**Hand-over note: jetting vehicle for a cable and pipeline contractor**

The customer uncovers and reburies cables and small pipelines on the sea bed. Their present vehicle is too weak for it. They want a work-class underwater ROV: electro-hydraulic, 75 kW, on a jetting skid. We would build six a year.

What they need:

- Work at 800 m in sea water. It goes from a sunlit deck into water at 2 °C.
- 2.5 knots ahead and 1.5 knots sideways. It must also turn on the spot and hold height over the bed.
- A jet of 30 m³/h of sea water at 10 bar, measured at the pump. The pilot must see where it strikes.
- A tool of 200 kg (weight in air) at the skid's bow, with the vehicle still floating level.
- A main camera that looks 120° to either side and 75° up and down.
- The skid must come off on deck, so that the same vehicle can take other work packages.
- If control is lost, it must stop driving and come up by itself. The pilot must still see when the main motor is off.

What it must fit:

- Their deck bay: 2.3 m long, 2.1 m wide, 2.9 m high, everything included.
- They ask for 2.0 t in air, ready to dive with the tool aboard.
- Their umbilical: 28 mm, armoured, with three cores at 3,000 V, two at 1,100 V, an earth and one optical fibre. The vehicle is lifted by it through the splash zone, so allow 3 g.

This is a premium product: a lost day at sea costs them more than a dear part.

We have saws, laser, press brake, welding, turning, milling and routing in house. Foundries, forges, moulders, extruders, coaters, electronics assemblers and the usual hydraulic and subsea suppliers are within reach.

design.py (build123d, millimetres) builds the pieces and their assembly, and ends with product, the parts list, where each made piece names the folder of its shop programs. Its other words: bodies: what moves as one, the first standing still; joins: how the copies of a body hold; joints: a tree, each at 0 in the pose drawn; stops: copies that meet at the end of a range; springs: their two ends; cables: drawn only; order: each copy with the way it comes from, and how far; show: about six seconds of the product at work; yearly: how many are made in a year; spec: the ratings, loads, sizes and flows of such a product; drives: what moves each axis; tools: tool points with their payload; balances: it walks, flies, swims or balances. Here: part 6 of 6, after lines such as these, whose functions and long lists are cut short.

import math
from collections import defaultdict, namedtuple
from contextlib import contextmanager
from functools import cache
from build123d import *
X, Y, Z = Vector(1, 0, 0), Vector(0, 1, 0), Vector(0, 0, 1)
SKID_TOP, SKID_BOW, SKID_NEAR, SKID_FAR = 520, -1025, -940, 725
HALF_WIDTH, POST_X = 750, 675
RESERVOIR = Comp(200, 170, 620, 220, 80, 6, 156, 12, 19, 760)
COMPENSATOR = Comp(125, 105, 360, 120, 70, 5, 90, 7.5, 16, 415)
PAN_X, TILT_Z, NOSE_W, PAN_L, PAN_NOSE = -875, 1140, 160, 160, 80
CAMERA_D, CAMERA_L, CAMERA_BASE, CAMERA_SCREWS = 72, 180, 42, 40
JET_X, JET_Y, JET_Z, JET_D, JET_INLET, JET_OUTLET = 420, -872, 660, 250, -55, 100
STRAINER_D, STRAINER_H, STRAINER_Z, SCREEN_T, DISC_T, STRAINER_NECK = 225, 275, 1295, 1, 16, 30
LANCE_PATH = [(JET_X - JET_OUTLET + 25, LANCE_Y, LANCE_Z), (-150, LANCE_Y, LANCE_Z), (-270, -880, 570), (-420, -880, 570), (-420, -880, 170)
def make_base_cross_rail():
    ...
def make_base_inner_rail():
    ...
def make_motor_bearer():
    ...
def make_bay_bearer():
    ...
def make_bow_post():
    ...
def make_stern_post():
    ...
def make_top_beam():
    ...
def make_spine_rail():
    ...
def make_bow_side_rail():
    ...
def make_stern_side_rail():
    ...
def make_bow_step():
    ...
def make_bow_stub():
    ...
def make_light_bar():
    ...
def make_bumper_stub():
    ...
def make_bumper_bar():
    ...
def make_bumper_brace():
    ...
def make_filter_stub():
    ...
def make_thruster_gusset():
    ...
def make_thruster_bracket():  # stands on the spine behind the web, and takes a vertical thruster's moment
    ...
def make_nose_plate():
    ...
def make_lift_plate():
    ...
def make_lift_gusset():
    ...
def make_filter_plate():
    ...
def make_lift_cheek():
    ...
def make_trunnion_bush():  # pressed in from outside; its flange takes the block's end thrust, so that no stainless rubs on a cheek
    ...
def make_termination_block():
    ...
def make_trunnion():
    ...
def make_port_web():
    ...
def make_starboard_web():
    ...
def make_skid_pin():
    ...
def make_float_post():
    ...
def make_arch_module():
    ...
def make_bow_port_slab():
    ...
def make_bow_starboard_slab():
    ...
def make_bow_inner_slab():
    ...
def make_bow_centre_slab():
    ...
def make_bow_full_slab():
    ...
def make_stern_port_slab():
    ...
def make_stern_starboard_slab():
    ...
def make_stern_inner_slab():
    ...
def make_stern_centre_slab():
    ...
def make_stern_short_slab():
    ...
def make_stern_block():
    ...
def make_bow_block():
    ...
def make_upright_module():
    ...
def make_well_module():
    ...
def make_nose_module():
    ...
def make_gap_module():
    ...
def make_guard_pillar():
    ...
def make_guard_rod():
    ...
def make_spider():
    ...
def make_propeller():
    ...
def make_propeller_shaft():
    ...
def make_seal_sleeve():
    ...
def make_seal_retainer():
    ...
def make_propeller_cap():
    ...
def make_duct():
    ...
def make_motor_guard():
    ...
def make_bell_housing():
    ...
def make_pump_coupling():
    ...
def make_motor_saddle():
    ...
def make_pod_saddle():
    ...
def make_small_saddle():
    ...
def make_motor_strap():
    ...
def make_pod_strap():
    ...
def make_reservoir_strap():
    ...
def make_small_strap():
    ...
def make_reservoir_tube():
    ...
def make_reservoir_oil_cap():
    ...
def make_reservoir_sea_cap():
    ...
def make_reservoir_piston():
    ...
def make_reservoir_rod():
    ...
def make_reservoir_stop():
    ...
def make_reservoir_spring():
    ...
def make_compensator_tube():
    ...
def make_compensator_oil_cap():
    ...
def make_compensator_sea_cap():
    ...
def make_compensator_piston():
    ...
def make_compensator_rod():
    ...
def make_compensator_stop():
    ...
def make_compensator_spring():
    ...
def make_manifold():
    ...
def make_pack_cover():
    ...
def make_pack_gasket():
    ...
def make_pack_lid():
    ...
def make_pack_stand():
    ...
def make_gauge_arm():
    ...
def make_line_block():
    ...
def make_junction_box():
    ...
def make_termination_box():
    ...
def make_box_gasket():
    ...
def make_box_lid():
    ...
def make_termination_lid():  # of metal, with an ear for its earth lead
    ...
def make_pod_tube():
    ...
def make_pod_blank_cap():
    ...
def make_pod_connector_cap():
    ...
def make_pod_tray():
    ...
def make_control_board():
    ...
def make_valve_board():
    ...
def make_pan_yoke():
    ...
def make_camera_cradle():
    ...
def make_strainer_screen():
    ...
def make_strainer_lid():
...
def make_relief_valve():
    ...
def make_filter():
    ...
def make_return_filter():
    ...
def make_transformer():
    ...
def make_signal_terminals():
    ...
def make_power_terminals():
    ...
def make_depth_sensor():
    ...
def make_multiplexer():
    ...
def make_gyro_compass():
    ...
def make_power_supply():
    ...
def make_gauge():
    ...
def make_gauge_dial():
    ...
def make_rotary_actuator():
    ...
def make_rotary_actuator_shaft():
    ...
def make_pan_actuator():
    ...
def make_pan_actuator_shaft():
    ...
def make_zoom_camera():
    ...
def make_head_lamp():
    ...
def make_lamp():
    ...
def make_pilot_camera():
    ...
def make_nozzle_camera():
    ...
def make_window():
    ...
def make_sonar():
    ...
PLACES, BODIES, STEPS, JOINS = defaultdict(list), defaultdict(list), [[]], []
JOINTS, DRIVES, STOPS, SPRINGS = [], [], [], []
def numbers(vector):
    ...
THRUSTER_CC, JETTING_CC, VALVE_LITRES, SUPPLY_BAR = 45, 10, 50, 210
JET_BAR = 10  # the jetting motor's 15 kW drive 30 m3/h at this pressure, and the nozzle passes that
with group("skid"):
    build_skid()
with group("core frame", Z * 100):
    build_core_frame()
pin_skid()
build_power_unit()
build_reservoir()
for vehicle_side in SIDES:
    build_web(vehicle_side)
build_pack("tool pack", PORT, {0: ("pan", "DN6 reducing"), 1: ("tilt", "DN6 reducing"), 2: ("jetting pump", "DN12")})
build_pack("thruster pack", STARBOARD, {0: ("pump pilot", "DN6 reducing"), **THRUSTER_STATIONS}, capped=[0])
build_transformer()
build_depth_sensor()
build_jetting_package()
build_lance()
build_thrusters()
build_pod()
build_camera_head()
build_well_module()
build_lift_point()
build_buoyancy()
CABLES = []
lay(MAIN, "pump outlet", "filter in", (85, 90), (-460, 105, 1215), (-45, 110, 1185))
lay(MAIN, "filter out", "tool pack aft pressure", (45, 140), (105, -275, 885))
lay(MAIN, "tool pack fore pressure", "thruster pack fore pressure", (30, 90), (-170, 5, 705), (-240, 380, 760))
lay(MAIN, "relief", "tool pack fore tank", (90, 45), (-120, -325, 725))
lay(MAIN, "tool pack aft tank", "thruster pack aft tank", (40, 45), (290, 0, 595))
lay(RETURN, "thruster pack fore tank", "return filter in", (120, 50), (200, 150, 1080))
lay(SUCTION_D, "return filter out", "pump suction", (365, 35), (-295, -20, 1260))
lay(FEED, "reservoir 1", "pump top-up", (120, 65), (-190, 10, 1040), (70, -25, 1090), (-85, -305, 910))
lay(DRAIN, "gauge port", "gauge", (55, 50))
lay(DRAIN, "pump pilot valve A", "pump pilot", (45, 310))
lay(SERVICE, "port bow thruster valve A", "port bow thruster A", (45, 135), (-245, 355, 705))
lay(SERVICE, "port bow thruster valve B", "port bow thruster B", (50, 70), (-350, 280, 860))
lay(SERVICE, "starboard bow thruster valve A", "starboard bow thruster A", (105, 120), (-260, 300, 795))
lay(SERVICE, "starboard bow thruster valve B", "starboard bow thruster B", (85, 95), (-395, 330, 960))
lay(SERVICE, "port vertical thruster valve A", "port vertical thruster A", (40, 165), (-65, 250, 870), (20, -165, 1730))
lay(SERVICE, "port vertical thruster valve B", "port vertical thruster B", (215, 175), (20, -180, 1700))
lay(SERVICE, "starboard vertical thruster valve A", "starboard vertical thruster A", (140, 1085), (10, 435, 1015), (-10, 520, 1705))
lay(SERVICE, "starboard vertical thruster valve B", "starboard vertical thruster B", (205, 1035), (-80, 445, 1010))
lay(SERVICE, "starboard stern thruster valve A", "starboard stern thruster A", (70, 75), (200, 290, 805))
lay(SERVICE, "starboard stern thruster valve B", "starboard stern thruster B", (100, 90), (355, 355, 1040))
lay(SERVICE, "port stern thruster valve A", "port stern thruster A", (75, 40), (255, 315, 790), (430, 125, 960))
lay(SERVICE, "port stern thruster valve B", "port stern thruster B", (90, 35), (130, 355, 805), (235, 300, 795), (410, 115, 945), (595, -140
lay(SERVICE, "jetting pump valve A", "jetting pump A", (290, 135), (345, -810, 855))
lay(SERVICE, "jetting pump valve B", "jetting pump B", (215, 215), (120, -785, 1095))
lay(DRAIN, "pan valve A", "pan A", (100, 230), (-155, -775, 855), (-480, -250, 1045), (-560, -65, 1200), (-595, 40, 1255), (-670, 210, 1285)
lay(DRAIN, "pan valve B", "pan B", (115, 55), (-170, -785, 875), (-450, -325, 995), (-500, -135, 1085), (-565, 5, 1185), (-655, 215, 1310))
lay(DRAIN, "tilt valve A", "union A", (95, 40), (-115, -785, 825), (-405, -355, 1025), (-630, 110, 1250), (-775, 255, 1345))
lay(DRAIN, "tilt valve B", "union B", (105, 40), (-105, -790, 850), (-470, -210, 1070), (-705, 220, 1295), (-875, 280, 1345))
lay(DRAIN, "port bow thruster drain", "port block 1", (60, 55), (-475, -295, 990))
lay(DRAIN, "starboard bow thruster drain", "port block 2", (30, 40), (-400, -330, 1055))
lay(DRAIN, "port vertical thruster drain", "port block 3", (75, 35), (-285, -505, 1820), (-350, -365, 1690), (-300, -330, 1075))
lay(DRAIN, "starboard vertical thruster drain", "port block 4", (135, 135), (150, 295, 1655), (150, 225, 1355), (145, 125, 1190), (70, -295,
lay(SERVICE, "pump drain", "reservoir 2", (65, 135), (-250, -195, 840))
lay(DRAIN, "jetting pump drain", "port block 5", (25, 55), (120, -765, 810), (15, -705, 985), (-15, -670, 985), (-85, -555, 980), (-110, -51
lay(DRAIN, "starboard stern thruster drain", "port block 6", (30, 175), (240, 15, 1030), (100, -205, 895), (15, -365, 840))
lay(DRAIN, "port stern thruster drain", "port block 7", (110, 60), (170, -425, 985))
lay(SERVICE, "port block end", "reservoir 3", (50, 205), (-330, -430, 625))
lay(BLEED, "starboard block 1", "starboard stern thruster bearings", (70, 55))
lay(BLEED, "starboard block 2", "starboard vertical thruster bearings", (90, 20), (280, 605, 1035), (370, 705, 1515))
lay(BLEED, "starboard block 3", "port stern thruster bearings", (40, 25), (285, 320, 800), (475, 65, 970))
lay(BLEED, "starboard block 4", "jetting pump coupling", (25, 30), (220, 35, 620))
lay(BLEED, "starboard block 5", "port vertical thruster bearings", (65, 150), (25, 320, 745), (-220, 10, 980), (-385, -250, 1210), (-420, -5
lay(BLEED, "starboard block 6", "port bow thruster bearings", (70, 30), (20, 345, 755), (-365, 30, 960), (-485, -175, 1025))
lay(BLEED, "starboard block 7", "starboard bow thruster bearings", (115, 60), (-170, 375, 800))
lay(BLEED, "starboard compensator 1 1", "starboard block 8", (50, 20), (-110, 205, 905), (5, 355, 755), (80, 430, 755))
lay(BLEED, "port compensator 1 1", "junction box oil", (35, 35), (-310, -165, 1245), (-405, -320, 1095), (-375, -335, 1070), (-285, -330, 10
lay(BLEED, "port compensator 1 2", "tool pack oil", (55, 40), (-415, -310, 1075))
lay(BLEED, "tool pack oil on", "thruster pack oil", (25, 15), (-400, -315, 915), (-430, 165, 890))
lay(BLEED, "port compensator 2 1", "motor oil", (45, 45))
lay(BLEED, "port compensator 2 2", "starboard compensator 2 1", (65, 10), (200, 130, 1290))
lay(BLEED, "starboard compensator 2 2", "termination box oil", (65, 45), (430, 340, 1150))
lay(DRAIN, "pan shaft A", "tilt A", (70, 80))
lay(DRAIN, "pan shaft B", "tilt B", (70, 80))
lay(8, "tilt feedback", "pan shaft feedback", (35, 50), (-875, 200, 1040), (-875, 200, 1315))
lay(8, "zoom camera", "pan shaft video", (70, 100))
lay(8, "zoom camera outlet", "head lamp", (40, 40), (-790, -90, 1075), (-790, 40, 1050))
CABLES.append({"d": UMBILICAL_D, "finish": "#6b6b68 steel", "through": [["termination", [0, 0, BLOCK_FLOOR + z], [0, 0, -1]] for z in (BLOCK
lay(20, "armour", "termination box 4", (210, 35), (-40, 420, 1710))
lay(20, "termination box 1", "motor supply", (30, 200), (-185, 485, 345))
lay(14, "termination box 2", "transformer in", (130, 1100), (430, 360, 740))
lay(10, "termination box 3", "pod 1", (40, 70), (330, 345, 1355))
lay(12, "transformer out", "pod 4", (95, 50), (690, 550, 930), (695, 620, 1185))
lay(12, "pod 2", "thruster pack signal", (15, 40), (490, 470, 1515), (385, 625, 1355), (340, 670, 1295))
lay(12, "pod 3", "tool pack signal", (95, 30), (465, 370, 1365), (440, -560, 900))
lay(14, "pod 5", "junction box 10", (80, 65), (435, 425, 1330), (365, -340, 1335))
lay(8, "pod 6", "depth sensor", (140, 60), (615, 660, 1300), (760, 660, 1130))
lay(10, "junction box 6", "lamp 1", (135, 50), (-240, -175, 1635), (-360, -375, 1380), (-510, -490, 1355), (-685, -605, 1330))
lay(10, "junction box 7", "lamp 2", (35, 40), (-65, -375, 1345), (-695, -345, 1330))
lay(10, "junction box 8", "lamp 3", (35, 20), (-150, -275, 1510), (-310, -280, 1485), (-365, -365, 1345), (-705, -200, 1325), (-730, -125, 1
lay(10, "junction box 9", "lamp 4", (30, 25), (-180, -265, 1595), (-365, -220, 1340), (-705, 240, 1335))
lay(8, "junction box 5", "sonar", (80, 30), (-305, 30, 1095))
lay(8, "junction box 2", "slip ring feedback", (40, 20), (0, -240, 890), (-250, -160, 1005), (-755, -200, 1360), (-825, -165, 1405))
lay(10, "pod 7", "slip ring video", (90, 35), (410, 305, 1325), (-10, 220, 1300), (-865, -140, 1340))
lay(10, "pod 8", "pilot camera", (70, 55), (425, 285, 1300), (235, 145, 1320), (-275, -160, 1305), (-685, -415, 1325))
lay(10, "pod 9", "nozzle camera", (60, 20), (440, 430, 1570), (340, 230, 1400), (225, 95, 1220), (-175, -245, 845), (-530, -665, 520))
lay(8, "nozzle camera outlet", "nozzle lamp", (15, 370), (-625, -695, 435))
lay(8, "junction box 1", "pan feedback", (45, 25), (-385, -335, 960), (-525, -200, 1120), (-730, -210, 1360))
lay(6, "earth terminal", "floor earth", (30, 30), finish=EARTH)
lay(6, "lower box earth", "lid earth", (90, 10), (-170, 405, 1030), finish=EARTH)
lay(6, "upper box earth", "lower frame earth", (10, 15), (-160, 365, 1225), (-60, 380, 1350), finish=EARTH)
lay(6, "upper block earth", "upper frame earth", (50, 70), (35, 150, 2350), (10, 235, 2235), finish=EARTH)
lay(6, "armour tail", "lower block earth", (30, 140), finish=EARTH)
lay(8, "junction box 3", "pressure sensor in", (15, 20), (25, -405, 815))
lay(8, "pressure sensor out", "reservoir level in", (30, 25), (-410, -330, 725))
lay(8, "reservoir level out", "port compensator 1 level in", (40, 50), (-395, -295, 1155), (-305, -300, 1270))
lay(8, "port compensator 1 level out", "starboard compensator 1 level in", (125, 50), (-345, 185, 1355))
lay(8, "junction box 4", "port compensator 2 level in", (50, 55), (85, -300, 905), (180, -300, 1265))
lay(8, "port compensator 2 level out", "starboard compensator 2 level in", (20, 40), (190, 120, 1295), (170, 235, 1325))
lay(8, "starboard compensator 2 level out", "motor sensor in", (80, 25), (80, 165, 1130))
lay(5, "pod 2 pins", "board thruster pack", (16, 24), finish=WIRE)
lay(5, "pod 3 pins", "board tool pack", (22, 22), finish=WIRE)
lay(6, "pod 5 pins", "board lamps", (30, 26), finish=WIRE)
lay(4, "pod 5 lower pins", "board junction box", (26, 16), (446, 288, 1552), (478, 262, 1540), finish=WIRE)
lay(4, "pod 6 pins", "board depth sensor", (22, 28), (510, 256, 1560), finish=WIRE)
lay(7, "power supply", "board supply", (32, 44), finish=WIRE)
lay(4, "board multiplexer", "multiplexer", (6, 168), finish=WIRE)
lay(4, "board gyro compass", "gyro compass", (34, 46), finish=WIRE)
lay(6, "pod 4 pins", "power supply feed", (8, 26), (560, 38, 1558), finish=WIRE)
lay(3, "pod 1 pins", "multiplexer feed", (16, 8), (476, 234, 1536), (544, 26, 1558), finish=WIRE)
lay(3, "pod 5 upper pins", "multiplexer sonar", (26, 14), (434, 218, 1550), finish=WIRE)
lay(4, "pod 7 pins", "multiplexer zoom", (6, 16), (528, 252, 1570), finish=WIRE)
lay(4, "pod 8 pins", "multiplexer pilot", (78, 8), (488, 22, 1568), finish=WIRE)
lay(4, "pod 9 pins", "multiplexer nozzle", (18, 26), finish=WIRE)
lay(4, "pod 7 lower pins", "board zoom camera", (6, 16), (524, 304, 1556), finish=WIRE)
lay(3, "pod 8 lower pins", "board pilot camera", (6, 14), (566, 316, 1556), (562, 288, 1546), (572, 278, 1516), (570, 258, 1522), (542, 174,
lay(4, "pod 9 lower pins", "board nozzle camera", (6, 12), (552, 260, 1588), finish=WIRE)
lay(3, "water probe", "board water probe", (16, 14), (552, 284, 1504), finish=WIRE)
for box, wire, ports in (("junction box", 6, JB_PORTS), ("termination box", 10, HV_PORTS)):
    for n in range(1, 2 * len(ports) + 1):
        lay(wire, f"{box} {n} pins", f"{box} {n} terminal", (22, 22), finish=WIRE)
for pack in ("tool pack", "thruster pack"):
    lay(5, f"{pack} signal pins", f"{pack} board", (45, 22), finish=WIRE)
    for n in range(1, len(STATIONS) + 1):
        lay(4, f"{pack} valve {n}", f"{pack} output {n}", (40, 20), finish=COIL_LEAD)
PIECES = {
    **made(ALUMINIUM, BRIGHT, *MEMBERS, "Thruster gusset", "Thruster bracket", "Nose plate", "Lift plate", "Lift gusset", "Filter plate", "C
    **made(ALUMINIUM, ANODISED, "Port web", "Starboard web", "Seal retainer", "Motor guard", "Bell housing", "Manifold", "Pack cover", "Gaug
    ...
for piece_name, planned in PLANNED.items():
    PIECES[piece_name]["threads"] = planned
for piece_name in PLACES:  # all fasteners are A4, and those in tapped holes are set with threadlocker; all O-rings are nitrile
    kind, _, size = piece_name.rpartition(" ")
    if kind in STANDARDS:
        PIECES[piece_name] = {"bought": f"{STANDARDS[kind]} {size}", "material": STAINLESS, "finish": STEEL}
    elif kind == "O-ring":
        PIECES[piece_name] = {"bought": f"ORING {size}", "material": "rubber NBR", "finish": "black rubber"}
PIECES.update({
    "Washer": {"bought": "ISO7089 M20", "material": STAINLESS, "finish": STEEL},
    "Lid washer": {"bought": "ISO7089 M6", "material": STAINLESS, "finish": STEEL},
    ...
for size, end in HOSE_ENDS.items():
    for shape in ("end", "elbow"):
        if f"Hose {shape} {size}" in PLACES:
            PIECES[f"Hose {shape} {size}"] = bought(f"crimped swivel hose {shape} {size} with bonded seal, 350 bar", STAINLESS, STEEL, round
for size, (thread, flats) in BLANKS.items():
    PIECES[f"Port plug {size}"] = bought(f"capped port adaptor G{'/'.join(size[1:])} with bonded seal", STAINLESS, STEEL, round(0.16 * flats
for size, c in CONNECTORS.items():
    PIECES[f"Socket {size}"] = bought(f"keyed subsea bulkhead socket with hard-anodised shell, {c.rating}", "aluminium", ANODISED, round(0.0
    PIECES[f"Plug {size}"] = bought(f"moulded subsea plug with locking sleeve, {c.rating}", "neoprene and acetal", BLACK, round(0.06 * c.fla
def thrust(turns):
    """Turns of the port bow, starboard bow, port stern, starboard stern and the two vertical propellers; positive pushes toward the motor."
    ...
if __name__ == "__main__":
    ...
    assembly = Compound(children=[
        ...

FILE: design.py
        *[at * make_base_cross_rail() for at in PLACES["Base cross rail"]],  # Base cross rail
        *[at * make_base_inner_rail() for at in PLACES["Base inner rail"]],  # Base inner rail
        *[at * make_motor_bearer() for at in PLACES["Motor bearer"]],  # Motor bearer
        *[at * make_bay_bearer() for at in PLACES["Bay bearer"]],  # Bay bearer
        *[at * make_bow_post() for at in PLACES["Bow post"]],  # Bow post
        *[at * make_stern_post() for at in PLACES["Stern post"]],  # Stern post
        *[at * make_top_beam() for at in PLACES["Top beam"]],  # Top beam
        *[at * make_spine_rail() for at in PLACES["Spine rail"]],  # Spine rail
        *[at * make_thruster_gusset() for at in PLACES["Thruster gusset"]],  # Thruster gusset
        *[at * make_thruster_bracket() for at in PLACES["Thruster bracket"]],  # Thruster bracket
        *[at * make_lift_plate() for at in PLACES["Lift plate"]],  # Lift plate
        *[at * make_lift_gusset() for at in PLACES["Lift gusset"]],  # Lift gusset
        *[at * make_filter_stub() for at in PLACES["Filter stub"]],  # Filter stub
        *[at * make_filter_plate() for at in PLACES["Filter plate"]],  # Filter plate
        *[at * make_nose_plate() for at in PLACES["Nose plate"]],  # Nose plate
        *[at * make_stern_side_rail() for at in PLACES["Stern side rail"]],  # Stern side rail
        *[at * make_bow_side_rail() for at in PLACES["Bow side rail"]],  # Bow side rail
        *[at * make_bow_step() for at in PLACES["Bow step"]],  # Bow step
        *[at * make_bow_stub() for at in PLACES["Bow stub"]],  # Bow stub
        *[at * make_bumper_stub() for at in PLACES["Bumper stub"]],  # Bumper stub
        *[at * make_bumper_brace() for at in PLACES["Bumper brace"]],  # Bumper brace
        *[at * make_light_bar() for at in PLACES["Light bar"]],  # Light bar
        *[at * make_bumper_bar() for at in PLACES["Bumper bar"]],  # Bumper bar
        *[at * make_float_post() for at in PLACES["Float post"]],  # Float post
        *[at * make_skid_pin() for at in PLACES["Skid pin"]],  # Skid pin
        *[at * make_motor_saddle() for at in PLACES["Motor saddle"]],  # Motor saddle
        *[at * make_pump_coupling() for at in PLACES["Pump coupling"]],  # Pump coupling
        *[at * make_bell_housing() for at in PLACES["Bell housing"]],  # Bell housing
        *[at * make_motor_strap() for at in PLACES["Motor strap"]],  # Motor strap
        *[at * make_pod_saddle() for at in PLACES["Pod saddle"]],  # Pod saddle
        *[at * make_reservoir_tube() for at in PLACES["Reservoir tube"]],  # Reservoir tube
        *[at * make_reservoir_oil_cap() for at in PLACES["Reservoir oil cap"]],  # Reservoir oil cap
        *[at * make_reservoir_piston() for at in PLACES["Reservoir piston"]],  # Reservoir piston
        *[at * make_reservoir_rod() for at in PLACES["Reservoir rod"]],  # Reservoir rod
        *[at * make_reservoir_spring() for at in PLACES["Reservoir spring"]],  # Reservoir spring
        *[at * make_reservoir_sea_cap() for at in PLACES["Reservoir sea cap"]],  # Reservoir sea cap
        *[at * make_reservoir_stop() for at in PLACES["Reservoir stop"]],  # Reservoir stop
        *[at * make_reservoir_strap() for at in PLACES["Reservoir strap"]],  # Reservoir strap
        *[at * make_port_web() for at in PLACES["Port web"]],  # Port web
        *[at * make_junction_box() for at in PLACES["Junction box"]],  # Junction box
        *[at * make_box_gasket() for at in PLACES["Box gasket"]],  # Box gasket
        *[at * make_box_lid() for at in PLACES["Box lid"]],  # Box lid
        *[at * make_line_block() for at in PLACES["Line block"]],  # Line block
        *[at * make_small_saddle() for at in PLACES["Small saddle"]],  # Small saddle
        *[at * make_compensator_tube() for at in PLACES["Compensator tube"]],  # Compensator tube
        *[at * make_compensator_oil_cap() for at in PLACES["Compensator oil cap"]],  # Compensator oil cap
        *[at * make_compensator_piston() for at in PLACES["Compensator piston"]],  # Compensator piston
        *[at * make_compensator_rod() for at in PLACES["Compensator rod"]],  # Compensator rod
        *[at * make_compensator_spring() for at in PLACES["Compensator spring"]],  # Compensator spring
        *[at * make_compensator_sea_cap() for at in PLACES["Compensator sea cap"]],  # Compensator sea cap
        *[at * make_compensator_stop() for at in PLACES["Compensator stop"]],  # Compensator stop
        *[at * make_small_strap() for at in PLACES["Small strap"]],  # Small strap
        *[at * make_starboard_web() for at in PLACES["Starboard web"]],  # Starboard web
        *[at * make_termination_box() for at in PLACES["Termination box"]],  # Termination box
        *[at * make_termination_lid() for at in PLACES["Termination lid"]],  # Termination lid
        *[at * make_manifold() for at in PLACES["Manifold"]],  # Manifold
        *[at * make_pack_stand() for at in PLACES["Pack stand"]],  # Pack stand
        *[at * make_valve_board() for at in PLACES["Valve board"]],  # Valve board
        *[at * make_pack_gasket() for at in PLACES["Pack gasket"]],  # Pack gasket
        *[at * make_pack_cover() for at in PLACES["Pack cover"]],  # Pack cover
        *[at * make_pack_lid() for at in PLACES["Pack lid"]],  # Pack lid
        *[at * make_gauge_arm() for at in PLACES["Gauge arm"]],  # Gauge arm
        *[at * make_strainer_bracket() for at in PLACES["Strainer bracket"]],  # Strainer bracket
        *[at * make_strainer_base() for at in PLACES["Strainer base"]],  # Strainer base
        *[at * make_strainer_screen() for at in PLACES["Strainer screen"]],  # Strainer screen
        *[at * make_strainer_lid() for at in PLACES["Strainer lid"]],  # Strainer lid
        *[at * make_jetting_lance() for at in PLACES["Jetting lance"]],  # Jetting lance
        *[at * make_jet_nozzle() for at in PLACES["Jet nozzle"]],  # Jet nozzle
        *[at * make_upright_stay() for at in PLACES["Upright stay"]],  # Upright stay
        *[at * make_raked_stay() for at in PLACES["Raked stay"]],  # Raked stay
        *[at * make_spider() for at in PLACES["Spider"]],  # Spider
        *[at * make_propeller_shaft() for at in PLACES["Propeller shaft"]],  # Propeller shaft
        *[at * make_seal_sleeve() for at in PLACES["Seal sleeve"]],  # Seal sleeve
        *[at * make_seal_retainer() for at in PLACES["Seal retainer"]],  # Seal retainer
        *[at * make_propeller() for at in PLACES["Propeller"]],  # Propeller
        *[at * make_propeller_cap() for at in PLACES["Propeller cap"]],  # Propeller cap
        *[at * make_duct() for at in PLACES["Duct"]],  # Duct
        *[at * make_motor_guard() for at in PLACES["Motor guard"]],  # Motor guard
        *[at * make_pod_tube() for at in PLACES["Pod tube"]],  # Pod tube
        *[at * make_pod_blank_cap() for at in PLACES["Pod blank cap"]],  # Pod blank cap
        *[at * make_pod_connector_cap() for at in PLACES["Pod connector cap"]],  # Pod connector cap
        *[at * make_pod_tray() for at in PLACES["Pod tray"]],  # Pod tray
        *[at * make_control_board() for at in PLACES["Control board"]],  # Control board
        *[at * make_pod_strap() for at in PLACES["Pod strap"]],  # Pod strap
        *[at * make_pan_yoke() for at in PLACES["Pan yoke"]],  # Pan yoke
        *[at * make_camera_cradle() for at in PLACES["Camera cradle"]],  # Camera cradle
        *[at * make_well_module() for at in PLACES["Well module"]],  # Well module
        *[at * make_lift_cheek() for at in PLACES["Lift cheek"]],  # Lift cheek
        *[at * make_termination_block() for at in PLACES["Termination block"]],  # Termination block
        *[at * make_trunnion() for at in PLACES["Trunnion"]],  # Trunnion
        *[at * make_trunnion_bush() for at in PLACES["Trunnion bush"]],  # Trunnion bush
        *[at * make_bow_port_slab() for at in PLACES["Bow port slab"]],  # Bow port slab
        *[at * make_bow_inner_slab() for at in PLACES["Bow inner slab"]],  # Bow inner slab
        *[at * make_bow_centre_slab() for at in PLACES["Bow centre slab"]],  # Bow centre slab
        *[at * make_bow_full_slab() for at in PLACES["Bow full slab"]],  # Bow full slab
        *[at * make_bow_starboard_slab() for at in PLACES["Bow starboard slab"]],  # Bow starboard slab
        *[at * make_arch_module() for at in PLACES["Arch module"]],  # Arch module
        *[at * make_gap_module() for at in PLACES["Gap module"]],  # Gap module
        *[at * make_nose_module() for at in PLACES["Nose module"]],  # Nose module
        *[at * make_bow_block() for at in PLACES["Bow block"]],  # Bow block
        *[at * make_stern_port_slab() for at in PLACES["Stern port slab"]],  # Stern port slab
        *[at * make_stern_inner_slab() for at in PLACES["Stern inner slab"]],  # Stern inner slab
        *[at * make_stern_centre_slab() for at in PLACES["Stern centre slab"]],  # Stern centre slab
        *[at * make_stern_short_slab() for at in PLACES["Stern short slab"]],  # Stern short slab
        *[at * make_stern_starboard_slab() for at in PLACES["Stern starboard slab"]],  # Stern starboard slab
        *[at * make_stern_block() for at in PLACES["Stern block"]],  # Stern block
        *[at * make_guard_pillar() for at in PLACES["Guard pillar"]],  # Guard pillar
        *[at * make_guard_rod() for at in PLACES["Guard rod"]],  # Guard rod
        *[at * make_upright_module() for at in PLACES["Upright module"]],  # Upright module
        *[at * make_anode() for at in PLACES["Anode"]],  # Anode
        *[at * make_foam_washer() for at in PLACES["Foam washer"]],  # Foam washer
        *[at * make_washer() for at in PLACES["Washer"]],  # Washer
        *[at * make_trim_weight() for at in PLACES["Trim weight"]],  # Trim weight
        *[at * make_payload_lead() for at in PLACES["Payload lead"]],  # Payload lead
        *[at * make_electric_motor() for at in PLACES["Electric motor"]],  # Electric motor
        *[at * make_electric_motor_shaft() for at in PLACES["Electric motor shaft"]],  # Electric motor shaft
        *[at * make_bleed_plug() for at in PLACES["Bleed plug"]],  # Bleed plug
        *[at * make_main_pump() for at in PLACES["Main pump"]],  # Main pump
        *[at * make_main_pump_shaft() for at in PLACES["Main pump shaft"]],  # Main pump shaft
        *[at * make_socket("power") for at in PLACES["Socket power"]],  # Socket power
        *[at * make_plug("power") for at in PLACES["Plug power"]],  # Plug power
        *[at * make_hose_elbow("DN4") for at in PLACES["Hose elbow DN4"]],  # Hose elbow DN4
        *[at * make_bus_sensor() for at in PLACES["Oil sensor"]],  # Oil sensor
        *[at * make_flange_end() for at in PLACES["Flange end DN51"]],  # Flange end DN51
        *[at * make_hose_elbow("DN19") for at in PLACES["Hose elbow DN19"]],  # Hose elbow DN19
        *[at * make_hose_elbow("DN12") for at in PLACES["Hose elbow DN12"]],  # Hose elbow DN12
        *[at * make_relief_valve() for at in PLACES["Relief valve"]],  # Relief valve
        *[at * make_hose_end("DN25") for at in PLACES["Hose end DN25"]],  # Hose end DN25
        *[at * make_hose_elbow("DN25") for at in PLACES["Hose elbow DN25"]],  # Hose elbow DN25
        *[at * make_bus_sensor() for at in PLACES["Pressure sensor"]],  # Pressure sensor
        *[at * make_return_filter() for at in PLACES["Return filter"]],  # Return filter
        *[at * make_hose_elbow("DN31") for at in PLACES["Hose elbow DN31"]],  # Hose elbow DN31
        *[at * make_bonded_seal() for at in PLACES["Bonded seal"]],  # Bonded seal
        *[at * make_rod_washer() for at in PLACES["Rod washer"]],  # Rod washer
        *[at * make_toothed_washer() for at in PLACES["Toothed washer"]],  # Toothed washer
        *[at * make_earth_lug() for at in PLACES["Earth lug"]],  # Earth lug
        *[at * make_guide_ring(RESERVOIR) for at in PLACES["Reservoir guide ring"]],  # Reservoir guide ring
        *[at * make_slipper_seal(RESERVOIR) for at in PLACES["Reservoir slipper seal"]],  # Reservoir slipper seal
        *[at * make_scraper_ring(RESERVOIR) for at in PLACES["Reservoir scraper ring"]],  # Reservoir scraper ring
        *[at * make_guide_ring(COMPENSATOR) for at in PLACES["Compensator guide ring"]],  # Compensator guide ring
        *[at * make_slipper_seal(COMPENSATOR) for at in PLACES["Compensator slipper seal"]],  # Compensator slipper seal
        *[at * make_scraper_ring(COMPENSATOR) for at in PLACES["Compensator scraper ring"]],  # Compensator scraper ring
        *[at * make_bus_sensor() for at in PLACES["Level sensor"]],  # Level sensor
        *[at * make_vent_valve() for at in PLACES["Vent valve"]],  # Vent valve
        *[at * make_fill_coupling() for at in PLACES["Fill coupling"]],  # Fill coupling
        *[at * make_hose_end("DN12") for at in PLACES["Hose end DN12"]],  # Hose end DN12
        *[at * make_filter() for at in PLACES["Filter"]],  # Filter
        *[at * make_signal_terminals() for at in PLACES["Signal terminals"]],  # Signal terminals
        *[at * make_socket("signal") for at in PLACES["Socket signal"]],  # Socket signal
        *[at * make_plug("signal") for at in PLACES["Plug signal"]],  # Plug signal
        *[at * make_lid_washer() for at in PLACES["Lid washer"]],  # Lid washer
        *[at * make_depth_sensor() for at in PLACES["Depth sensor"]],  # Depth sensor
        *[at * make_hose_elbow("DN6") for at in PLACES["Hose elbow DN6"]],  # Hose elbow DN6
        *[at * make_port_plug("G14") for at in PLACES["Port plug G14"]],  # Port plug G14
        *[at * make_port_plug("G12") for at in PLACES["Port plug G12"]],  # Port plug G12
        *[at * make_power_terminals() for at in PLACES["Power terminals"]],  # Power terminals
        *[at * make_socket("instrument") for at in PLACES["Socket instrument"]],  # Socket instrument
        *[at * make_plug("instrument") for at in PLACES["Plug instrument"]],  # Plug instrument
        *[at * make_socket("fibre") for at in PLACES["Socket fibre"]],  # Socket fibre
        *[at * make_plug("fibre") for at in PLACES["Plug fibre"]],  # Plug fibre
        *[at * make_socket("umbilical") for at in PLACES["Socket umbilical"]],  # Socket umbilical
        *[at * make_plug("umbilical") for at in PLACES["Plug umbilical"]],  # Plug umbilical
        *[at * make_hose_elbow("DN4 reducing") for at in PLACES["Hose elbow DN4 reducing"]],  # Hose elbow DN4 reducing
        *[at * make_screw_plug() for at in PLACES["Screw plug"]],  # Screw plug
        *[at * make_servo_valve() for at in PLACES["Fine valve"]],  # Fine valve
        *[at * make_servo_valve() for at in PLACES["Servo valve"]],  # Servo valve
        *[at * make_standoff() for at in PLACES["Standoff"]],  # Standoff
        *[at * make_gauge() for at in PLACES["Gauge"]],  # Gauge
        *[at * make_gauge_dial() for at in PLACES["Gauge dial"]],  # Gauge dial
        *[at * make_hose_end("DN6") for at in PLACES["Hose end DN6"]],  # Hose end DN6
        *[at * make_hose_end("DN6 reducing") for at in PLACES["Hose end DN6 reducing"]],  # Hose end DN6 reducing
        *[at * make_port_plug("G1") for at in PLACES["Port plug G1"]],  # Port plug G1
        *[at * make_transformer() for at in PLACES["Transformer"]],  # Transformer
        *[at * make_socket("mains") for at in PLACES["Socket mains"]],  # Socket mains
        *[at * make_plug("mains") for at in PLACES["Plug mains"]],  # Plug mains
        *[at * make_jetting_pump() for at in PLACES["Jetting pump"]],  # Jetting pump
        *[at * make_jetting_pump_impeller() for at in PLACES["Jetting pump impeller"]],  # Jetting pump impeller
        *[at * make_hydraulic_motor() for at in PLACES["Jetting motor"]],  # Jetting motor
        *[at * make_hydraulic_motor_shaft() for at in PLACES["Jetting motor shaft"]],  # Jetting motor shaft
        *[at * make_suction_hose() for at in PLACES["Suction hose"]],  # Suction hose
        *[at * make_hose_clip() for at in PLACES["Hose clip"]],  # Hose clip
        *[at * make_suction_elbow() for at in PLACES["Suction elbow"]],  # Suction elbow
        *[at * make_bearing_cup() for at in PLACES["Bearing cup"]],  # Bearing cup
        *[at * make_bearing_cone() for at in PLACES["Bearing cone"]],  # Bearing cone
        *[at * make_bearing_shim() for at in PLACES["Bearing shim"]],  # Bearing shim
        *[at * make_shaft_seal() for at in PLACES["Oil seal"]],  # Oil seal
        *[at * make_circlip() for at in PLACES["Circlip"]],  # Circlip
        *[at * make_shaft_seal() for at in PLACES["Sea seal"]],  # Sea seal
        *[at * make_key() for at in PLACES["Key"]],  # Key
        *[at * make_hydraulic_motor() for at in PLACES["Thruster motor"]],  # Thruster motor

        *[at * make_hydraulic_motor_shaft() for at in PLACES["Thruster motor shaft"]],  # Thruster motor shaft
        *[at * make_water_probe() for at in PLACES["Water probe"]],  # Water probe
        *[at * make_multiplexer() for at in PLACES["Multiplexer"]],  # Multiplexer
        *[at * make_gyro_compass() for at in PLACES["Gyro compass"]],  # Gyro compass
        *[at * make_power_supply() for at in PLACES["Power supply"]],  # Power supply
        *[at * make_socket("video") for at in PLACES["Socket video"]],  # Socket video
        *[at * make_plug("video") for at in PLACES["Plug video"]],  # Plug video
        *[at * make_pod_anode() for at in PLACES["Pod anode"]],  # Pod anode
        *[at * make_pan_actuator() for at in PLACES["Pan actuator"]],  # Pan actuator
        *[at * make_pan_actuator_shaft() for at in PLACES["Pan actuator shaft"]],  # Pan actuator shaft
        *[at * make_rotary_actuator() for at in PLACES["Rotary actuator"]],  # Rotary actuator
        *[at * make_rotary_actuator_shaft() for at in PLACES["Rotary actuator shaft"]],  # Rotary actuator shaft
        *[at * make_zoom_camera() for at in PLACES["Zoom camera"]],  # Zoom camera
        *[at * make_window() for at in PLACES["Zoom camera window"]],  # Zoom camera window
        *[at * make_window() for at in PLACES["Lamp window"]],  # Lamp window
        *[at * make_lamp() for at in PLACES["Lamp"]],  # Lamp
        *[at * make_window() for at in PLACES["Pilot camera window"]],  # Pilot camera window
        *[at * make_pilot_camera() for at in PLACES["Pilot camera"]],  # Pilot camera
        *[at * make_nozzle_camera() for at in PLACES["Nozzle camera"]],  # Nozzle camera
        *[at * make_window() for at in PLACES["Nozzle camera window"]],  # Nozzle camera window
        *[at * make_head_lamp() for at in PLACES["Head lamp"]],  # Head lamp
        *[at * make_window() for at in PLACES["Head lamp window"]],  # Head lamp window
        *[at * make_sonar() for at in PLACES["Sonar"]],  # Sonar
        *[at * make_armour_socket() for at in PLACES["Armour socket"]],  # Armour socket
        *[at * make_armour_potting() for at in PLACES["Armour potting"]],  # Armour potting
        *[at * make_bend_restrictor() for at in PLACES["Bend restrictor"]],  # Bend restrictor
        *[at * make_trunnion_washer() for at in PLACES["Trunnion washer"]],  # Trunnion washer
        *[at * make_float() for at in PLACES["Float"]],  # Float
        *[at * make_bolt(8, 70) for at in PLACES["Bolt M8x70"]],  # Bolt M8x70
        *[at * make_bolt(8, 80) for at in PLACES["Bolt M8x80"]],  # Bolt M8x80
        *[at * make_bolt(10, 55) for at in PLACES["Bolt M10x55"]],  # Bolt M10x55
        *[at * make_bolt(10, 90) for at in PLACES["Bolt M10x90"]],  # Bolt M10x90
        *[at * make_bolt(10, 100) for at in PLACES["Bolt M10x100"]],  # Bolt M10x100
        *[at * make_bolt(10, 110) for at in PLACES["Bolt M10x110"]],  # Bolt M10x110
        *[at * make_bolt(10, 130) for at in PLACES["Bolt M10x130"]],  # Bolt M10x130
        *[at * make_bolt(12, 35) for at in PLACES["Bolt M12x35"]],  # Bolt M12x35
        *[at * make_bolt(12, 50) for at in PLACES["Bolt M12x50"]],  # Bolt M12x50
        *[at * make_bolt(12, 70) for at in PLACES["Bolt M12x70"]],  # Bolt M12x70
        *[at * make_bolt(16, 55) for at in PLACES["Bolt M16x55"]],  # Bolt M16x55
        *[at * make_bolt(16, 65) for at in PLACES["Bolt M16x65"]],  # Bolt M16x65
        *[at * make_bolt(16, 90) for at in PLACES["Bolt M16x90"]],  # Bolt M16x90
        *[at * make_bolt(16, 100) for at in PLACES["Bolt M16x100"]],  # Bolt M16x100
        *[at * make_bolt(16, 180) for at in PLACES["Bolt M16x180"]],  # Bolt M16x180
        *[at * make_bolt(16, 200) for at in PLACES["Bolt M16x200"]],  # Bolt M16x200
        *[at * make_bolt(20, 65) for at in PLACES["Bolt M20x65"]],  # Bolt M20x65
        *[at * make_button_screw(3, 6) for at in PLACES["Button screw M3x6"]],  # Button screw M3x6
        *[at * make_button_screw(5, 12) for at in PLACES["Button screw M5x12"]],  # Button screw M5x12
        *[at * make_button_screw(5, 16) for at in PLACES["Button screw M5x16"]],  # Button screw M5x16
        *[at * make_cap_screw(4, 12) for at in PLACES["Cap screw M4x12"]],  # Cap screw M4x12
        *[at * make_cap_screw(5, 16) for at in PLACES["Cap screw M5x16"]],  # Cap screw M5x16
        *[at * make_cap_screw(5, 25) for at in PLACES["Cap screw M5x25"]],  # Cap screw M5x25
        *[at * make_cap_screw(6, 12) for at in PLACES["Cap screw M6x12"]],  # Cap screw M6x12
        *[at * make_cap_screw(6, 16) for at in PLACES["Cap screw M6x16"]],  # Cap screw M6x16
        *[at * make_cap_screw(6, 20) for at in PLACES["Cap screw M6x20"]],  # Cap screw M6x20
        *[at * make_cap_screw(6, 25) for at in PLACES["Cap screw M6x25"]],  # Cap screw M6x25
        *[at * make_cap_screw(6, 35) for at in PLACES["Cap screw M6x35"]],  # Cap screw M6x35
        *[at * make_cap_screw(6, 140) for at in PLACES["Cap screw M6x140"]],  # Cap screw M6x140
        *[at * make_cap_screw(8, 20) for at in PLACES["Cap screw M8x20"]],  # Cap screw M8x20
        *[at * make_cap_screw(8, 25) for at in PLACES["Cap screw M8x25"]],  # Cap screw M8x25
        *[at * make_cap_screw(8, 30) for at in PLACES["Cap screw M8x30"]],  # Cap screw M8x30
        *[at * make_cap_screw(10, 20) for at in PLACES["Cap screw M10x20"]],  # Cap screw M10x20
        *[at * make_cap_screw(10, 30) for at in PLACES["Cap screw M10x30"]],  # Cap screw M10x30
        *[at * make_cap_screw(10, 90) for at in PLACES["Cap screw M10x90"]],  # Cap screw M10x90
        *[at * make_cap_screw(12, 20) for at in PLACES["Cap screw M12x20"]],  # Cap screw M12x20
        *[at * make_cap_screw(12, 40) for at in PLACES["Cap screw M12x40"]],  # Cap screw M12x40
        *[at * make_cap_screw(12, 120) for at in PLACES["Cap screw M12x120"]],  # Cap screw M12x120
        *[at * make_countersunk_screw(5, 40) for at in PLACES["Countersunk screw M5x40"]],  # Countersunk screw M5x40
        *[at * make_countersunk_screw(6, 25) for at in PLACES["Countersunk screw M6x25"]],  # Countersunk screw M6x25
        *[at * make_countersunk_screw(6, 35) for at in PLACES["Countersunk screw M6x35"]],  # Countersunk screw M6x35
        *[at * make_countersunk_screw(6, 80) for at in PLACES["Countersunk screw M6x80"]],  # Countersunk screw M6x80
        *[at * make_lock_nut(6) for at in PLACES["Lock nut M6"]],  # Lock nut M6
        *[at * make_lock_nut(8) for at in PLACES["Lock nut M8"]],  # Lock nut M8
        *[at * make_lock_nut(10) for at in PLACES["Lock nut M10"]],  # Lock nut M10
        *[at * make_lock_nut(12) for at in PLACES["Lock nut M12"]],  # Lock nut M12
        *[at * make_lock_nut(16) for at in PLACES["Lock nut M16"]],  # Lock nut M16
        *[at * make_lock_nut(20) for at in PLACES["Lock nut M20"]],  # Lock nut M20
        *[at * make_o_ring(16, 2) for at in PLACES["O-ring 16x2"]],  # O-ring 16x2
        *[at * make_o_ring(18, 2) for at in PLACES["O-ring 18x2"]],  # O-ring 18x2
        *[at * make_o_ring(19, 2) for at in PLACES["O-ring 19x2"]],  # O-ring 19x2
        *[at * make_o_ring(24, 3) for at in PLACES["O-ring 24x3"]],  # O-ring 24x3
        *[at * make_o_ring(26, 2.5) for at in PLACES["O-ring 26x2.5"]],  # O-ring 26x2.5
        *[at * make_o_ring(58, 2.5) for at in PLACES["O-ring 58x2.5"]],  # O-ring 58x2.5
        *[at * make_o_ring(94, 4) for at in PLACES["O-ring 94x4"]],  # O-ring 94x4
        *[at * make_o_ring(98, 4) for at in PLACES["O-ring 98x4"]],  # O-ring 98x4
        *[at * make_o_ring(100, 2.5) for at in PLACES["O-ring 100x2.5"]],  # O-ring 100x2.5
        *[at * make_o_ring(126, 2.5) for at in PLACES["O-ring 126x2.5"]],  # O-ring 126x2.5
        *[at * make_o_ring(159, 4) for at in PLACES["O-ring 159x4"]],  # O-ring 159x4
        *[at * make_o_ring(163, 4) for at in PLACES["O-ring 163x4"]],  # O-ring 163x4
        *[at * make_o_ring(165, 4) for at in PLACES["O-ring 165x4"]],  # O-ring 165x4
        *[at * make_o_ring(226, 2.5) for at in PLACES["O-ring 226x2.5"]],  # O-ring 226x2.5
        *[at * make_set_screw(6, 12) for at in PLACES["Set screw M6x12"]],  # Set screw M6x12
        *[at * make_set_screw(6, 25) for at in PLACES["Set screw M6x25"]],  # Set screw M6x25
        *[at * make_set_screw(10, 20) for at in PLACES["Set screw M10x20"]],  # Set screw M10x20
        *[at * make_set_screw(10, 35) for at in PLACES["Set screw M10x35"]],  # Set screw M10x35
        *[at * make_tie_rod(16, 455) for at in PLACES["Tie rod M16x455"]],  # Tie rod M16x455
        *[at * make_tie_rod(16, 635) for at in PLACES["Tie rod M16x635"]],  # Tie rod M16x635
    ])

product = {
    "name": "Slingsby work-class ROV with jetting skid",
    "yearly": 6,
    "pieces": PIECES,
    "bodies": {"frame": [], **BODIES},
    "joins": JOINS,
    "joints": JOINTS,
    "drives": DRIVES,
    "stops": STOPS,
    "springs": SPRINGS,
    # The skid's 200 kg is a weight in air. A steel tool of that mass takes the place of the eight lead ingots on the same rail, 175 kg in water; for fresh water three ingots come off.
    "tools": [{"on": "Zoom camera-1", "at": [PAN_X - CAMERA_L / 2, 0, TILT_Z], "payload_kg": 5}, {"on": "Skid cross rail-1", "at": [SKID_BOW, 0, SKID_TOP], "payload_kg": 200}],
    "balances": True,  # it swims; its foam keeps it upright, and on deck it stands on its skid
    # 3000 V, 3 phases, from the surface contactor and its 25 A breaker: three cores of the umbilical, termination box, motor (19 A).
    # 1100 V, 1 phase, from a breaker of its own at the surface: two more cores, termination box, transformer (1.8 A). So the instruments run with the pump stopped.
    # Earth: a core of each of these cables and of the 120 V cable, to the box, the motor, the transformer and the pod's tray.
    #   Leads of 10 mm2, each on studs of its own with a bare land and a toothed washer, bond the box to the earth core, its lid and the frame, and the frame across the pivot to the block and the armour.
    #   An insulation monitor at the surface watches each of the two supplies, and so finds water in the termination box, the motor or the transformer.
    # 120 V, 6 A, from the transformer: pod socket 4, power supply.
    # 24 V, 25 A, from the power supply to the control board, which gives each branch a fuse of its own (23.3 A with everything on):
    #   link, 3 A, behind a diode and 9400 uF: the multiplexer and the board's processor, and nothing outside the pod. Gyro compass, 2 A.
    #   valves, by the stop relay: 7.5 A to pod socket 2 and 5 A to socket 3, a valve board in each pack, each with an RS-485 line of its own; one MOSFET for each coil of 0.8 A.
    #     Six valves meter the thrusters' motors, three the pan, tilt and jetting pump, and one loads the main pump; the others are spare.
    #     Centred, that one opens the pump's port X to the tank, so that the motor starts and idles at 21 bar; switched, it feeds X from the pressure gallery, and the pump gives 210.
    #     Nothing has a brake. The motors' valves open both lines to the tank as they centre, so propellers and impeller run down freely;
    #     those of pan and tilt are closed-centre, and these axes are held by their potentiometers' loops.
    #   lamps of 2.1 A, a MOSFET for each fuse: two banks of two, 7.5 A each, by pod socket 5 and the junction box; the head's and the nozzle's, 3 A each, by their cameras' cables.
    #   resetting fuses: each of three cameras, 0.75 A, sockets 7 to 9; depth sensor, 0.2 A, socket 6; sonar, 1.1 A, and two strings of bus sensors, 0.2 A each, by the junction box.
    # 5 V, 50 mA, from each board's regulator: its processor and the pod's water probe; through 220 ohms and a diode the pan and tilt potentiometers, which the control board reads by the junction box.
    # RS-485 from the control board: one line for the gyro compass; one for the depth sensor and its altimeter, five oil levels, the pump's pressure and temperature, the motor's temperature and water alarm.
    #   Each line that leaves the pod, these sensors' and the two packs', has a TVS array at its plug, which clamps at 44 V; their transceivers bear 60.
    #   A falling reservoir level shuts the tool valves and warns the pilot.
    # Fibre: umbilical, termination box, pod socket 1, multiplexer. Video: a coax from each camera, pod sockets 7 to 9, multiplexer. Sonar: its own pair in socket 5, multiplexer.
    # Stop: the button at the surface opens the motor's contactor and leaves the instruments on; without telemetry the stop relay drops, all valves centre and the pump idles.
    "cables": CABLES,
    "order": STEPS[0],
    "show": [
        {"light": True, "seconds": 0.3},
        {"move": {"main pump": 720, **thrust((0, 0, 0, 0, -2, -2)), "tilt": -60}, "seconds": 1.5},
        {"move": {"main pump": 1440, **thrust((2, 2, -2, -2, -3, -3)), "pan": 90, "tilt": 30}, "seconds": 1.5},
        {"move": {"main pump": 2160, **thrust((4, 0, -4, 0, -4, -4)), "pan": -90, "tilt": 0}, "seconds": 1.5},
        {"move": {"main pump": 2880, **thrust((5, 1, -5, -1, -6, -6)), "pan": 0, "tilt": -45, "jetting pump": 1080, "reservoir piston": -40}, "seconds": 1.5},
    ],
    "spec": {
        "grams": 2000000,
        "size": [2017, 1900, 2620],
        "loads": [{"in": "Manifold-1", "bar": SUPPLY_BAR}],
        "flows": [{"of": "water", "bar": JET_BAR, "in": [POST_X, JET_Y, STRAINER_Z], "out": numbers(Vector(LANCE_PATH[-1]) - Z * 35), "bore": 14}],
    },
}
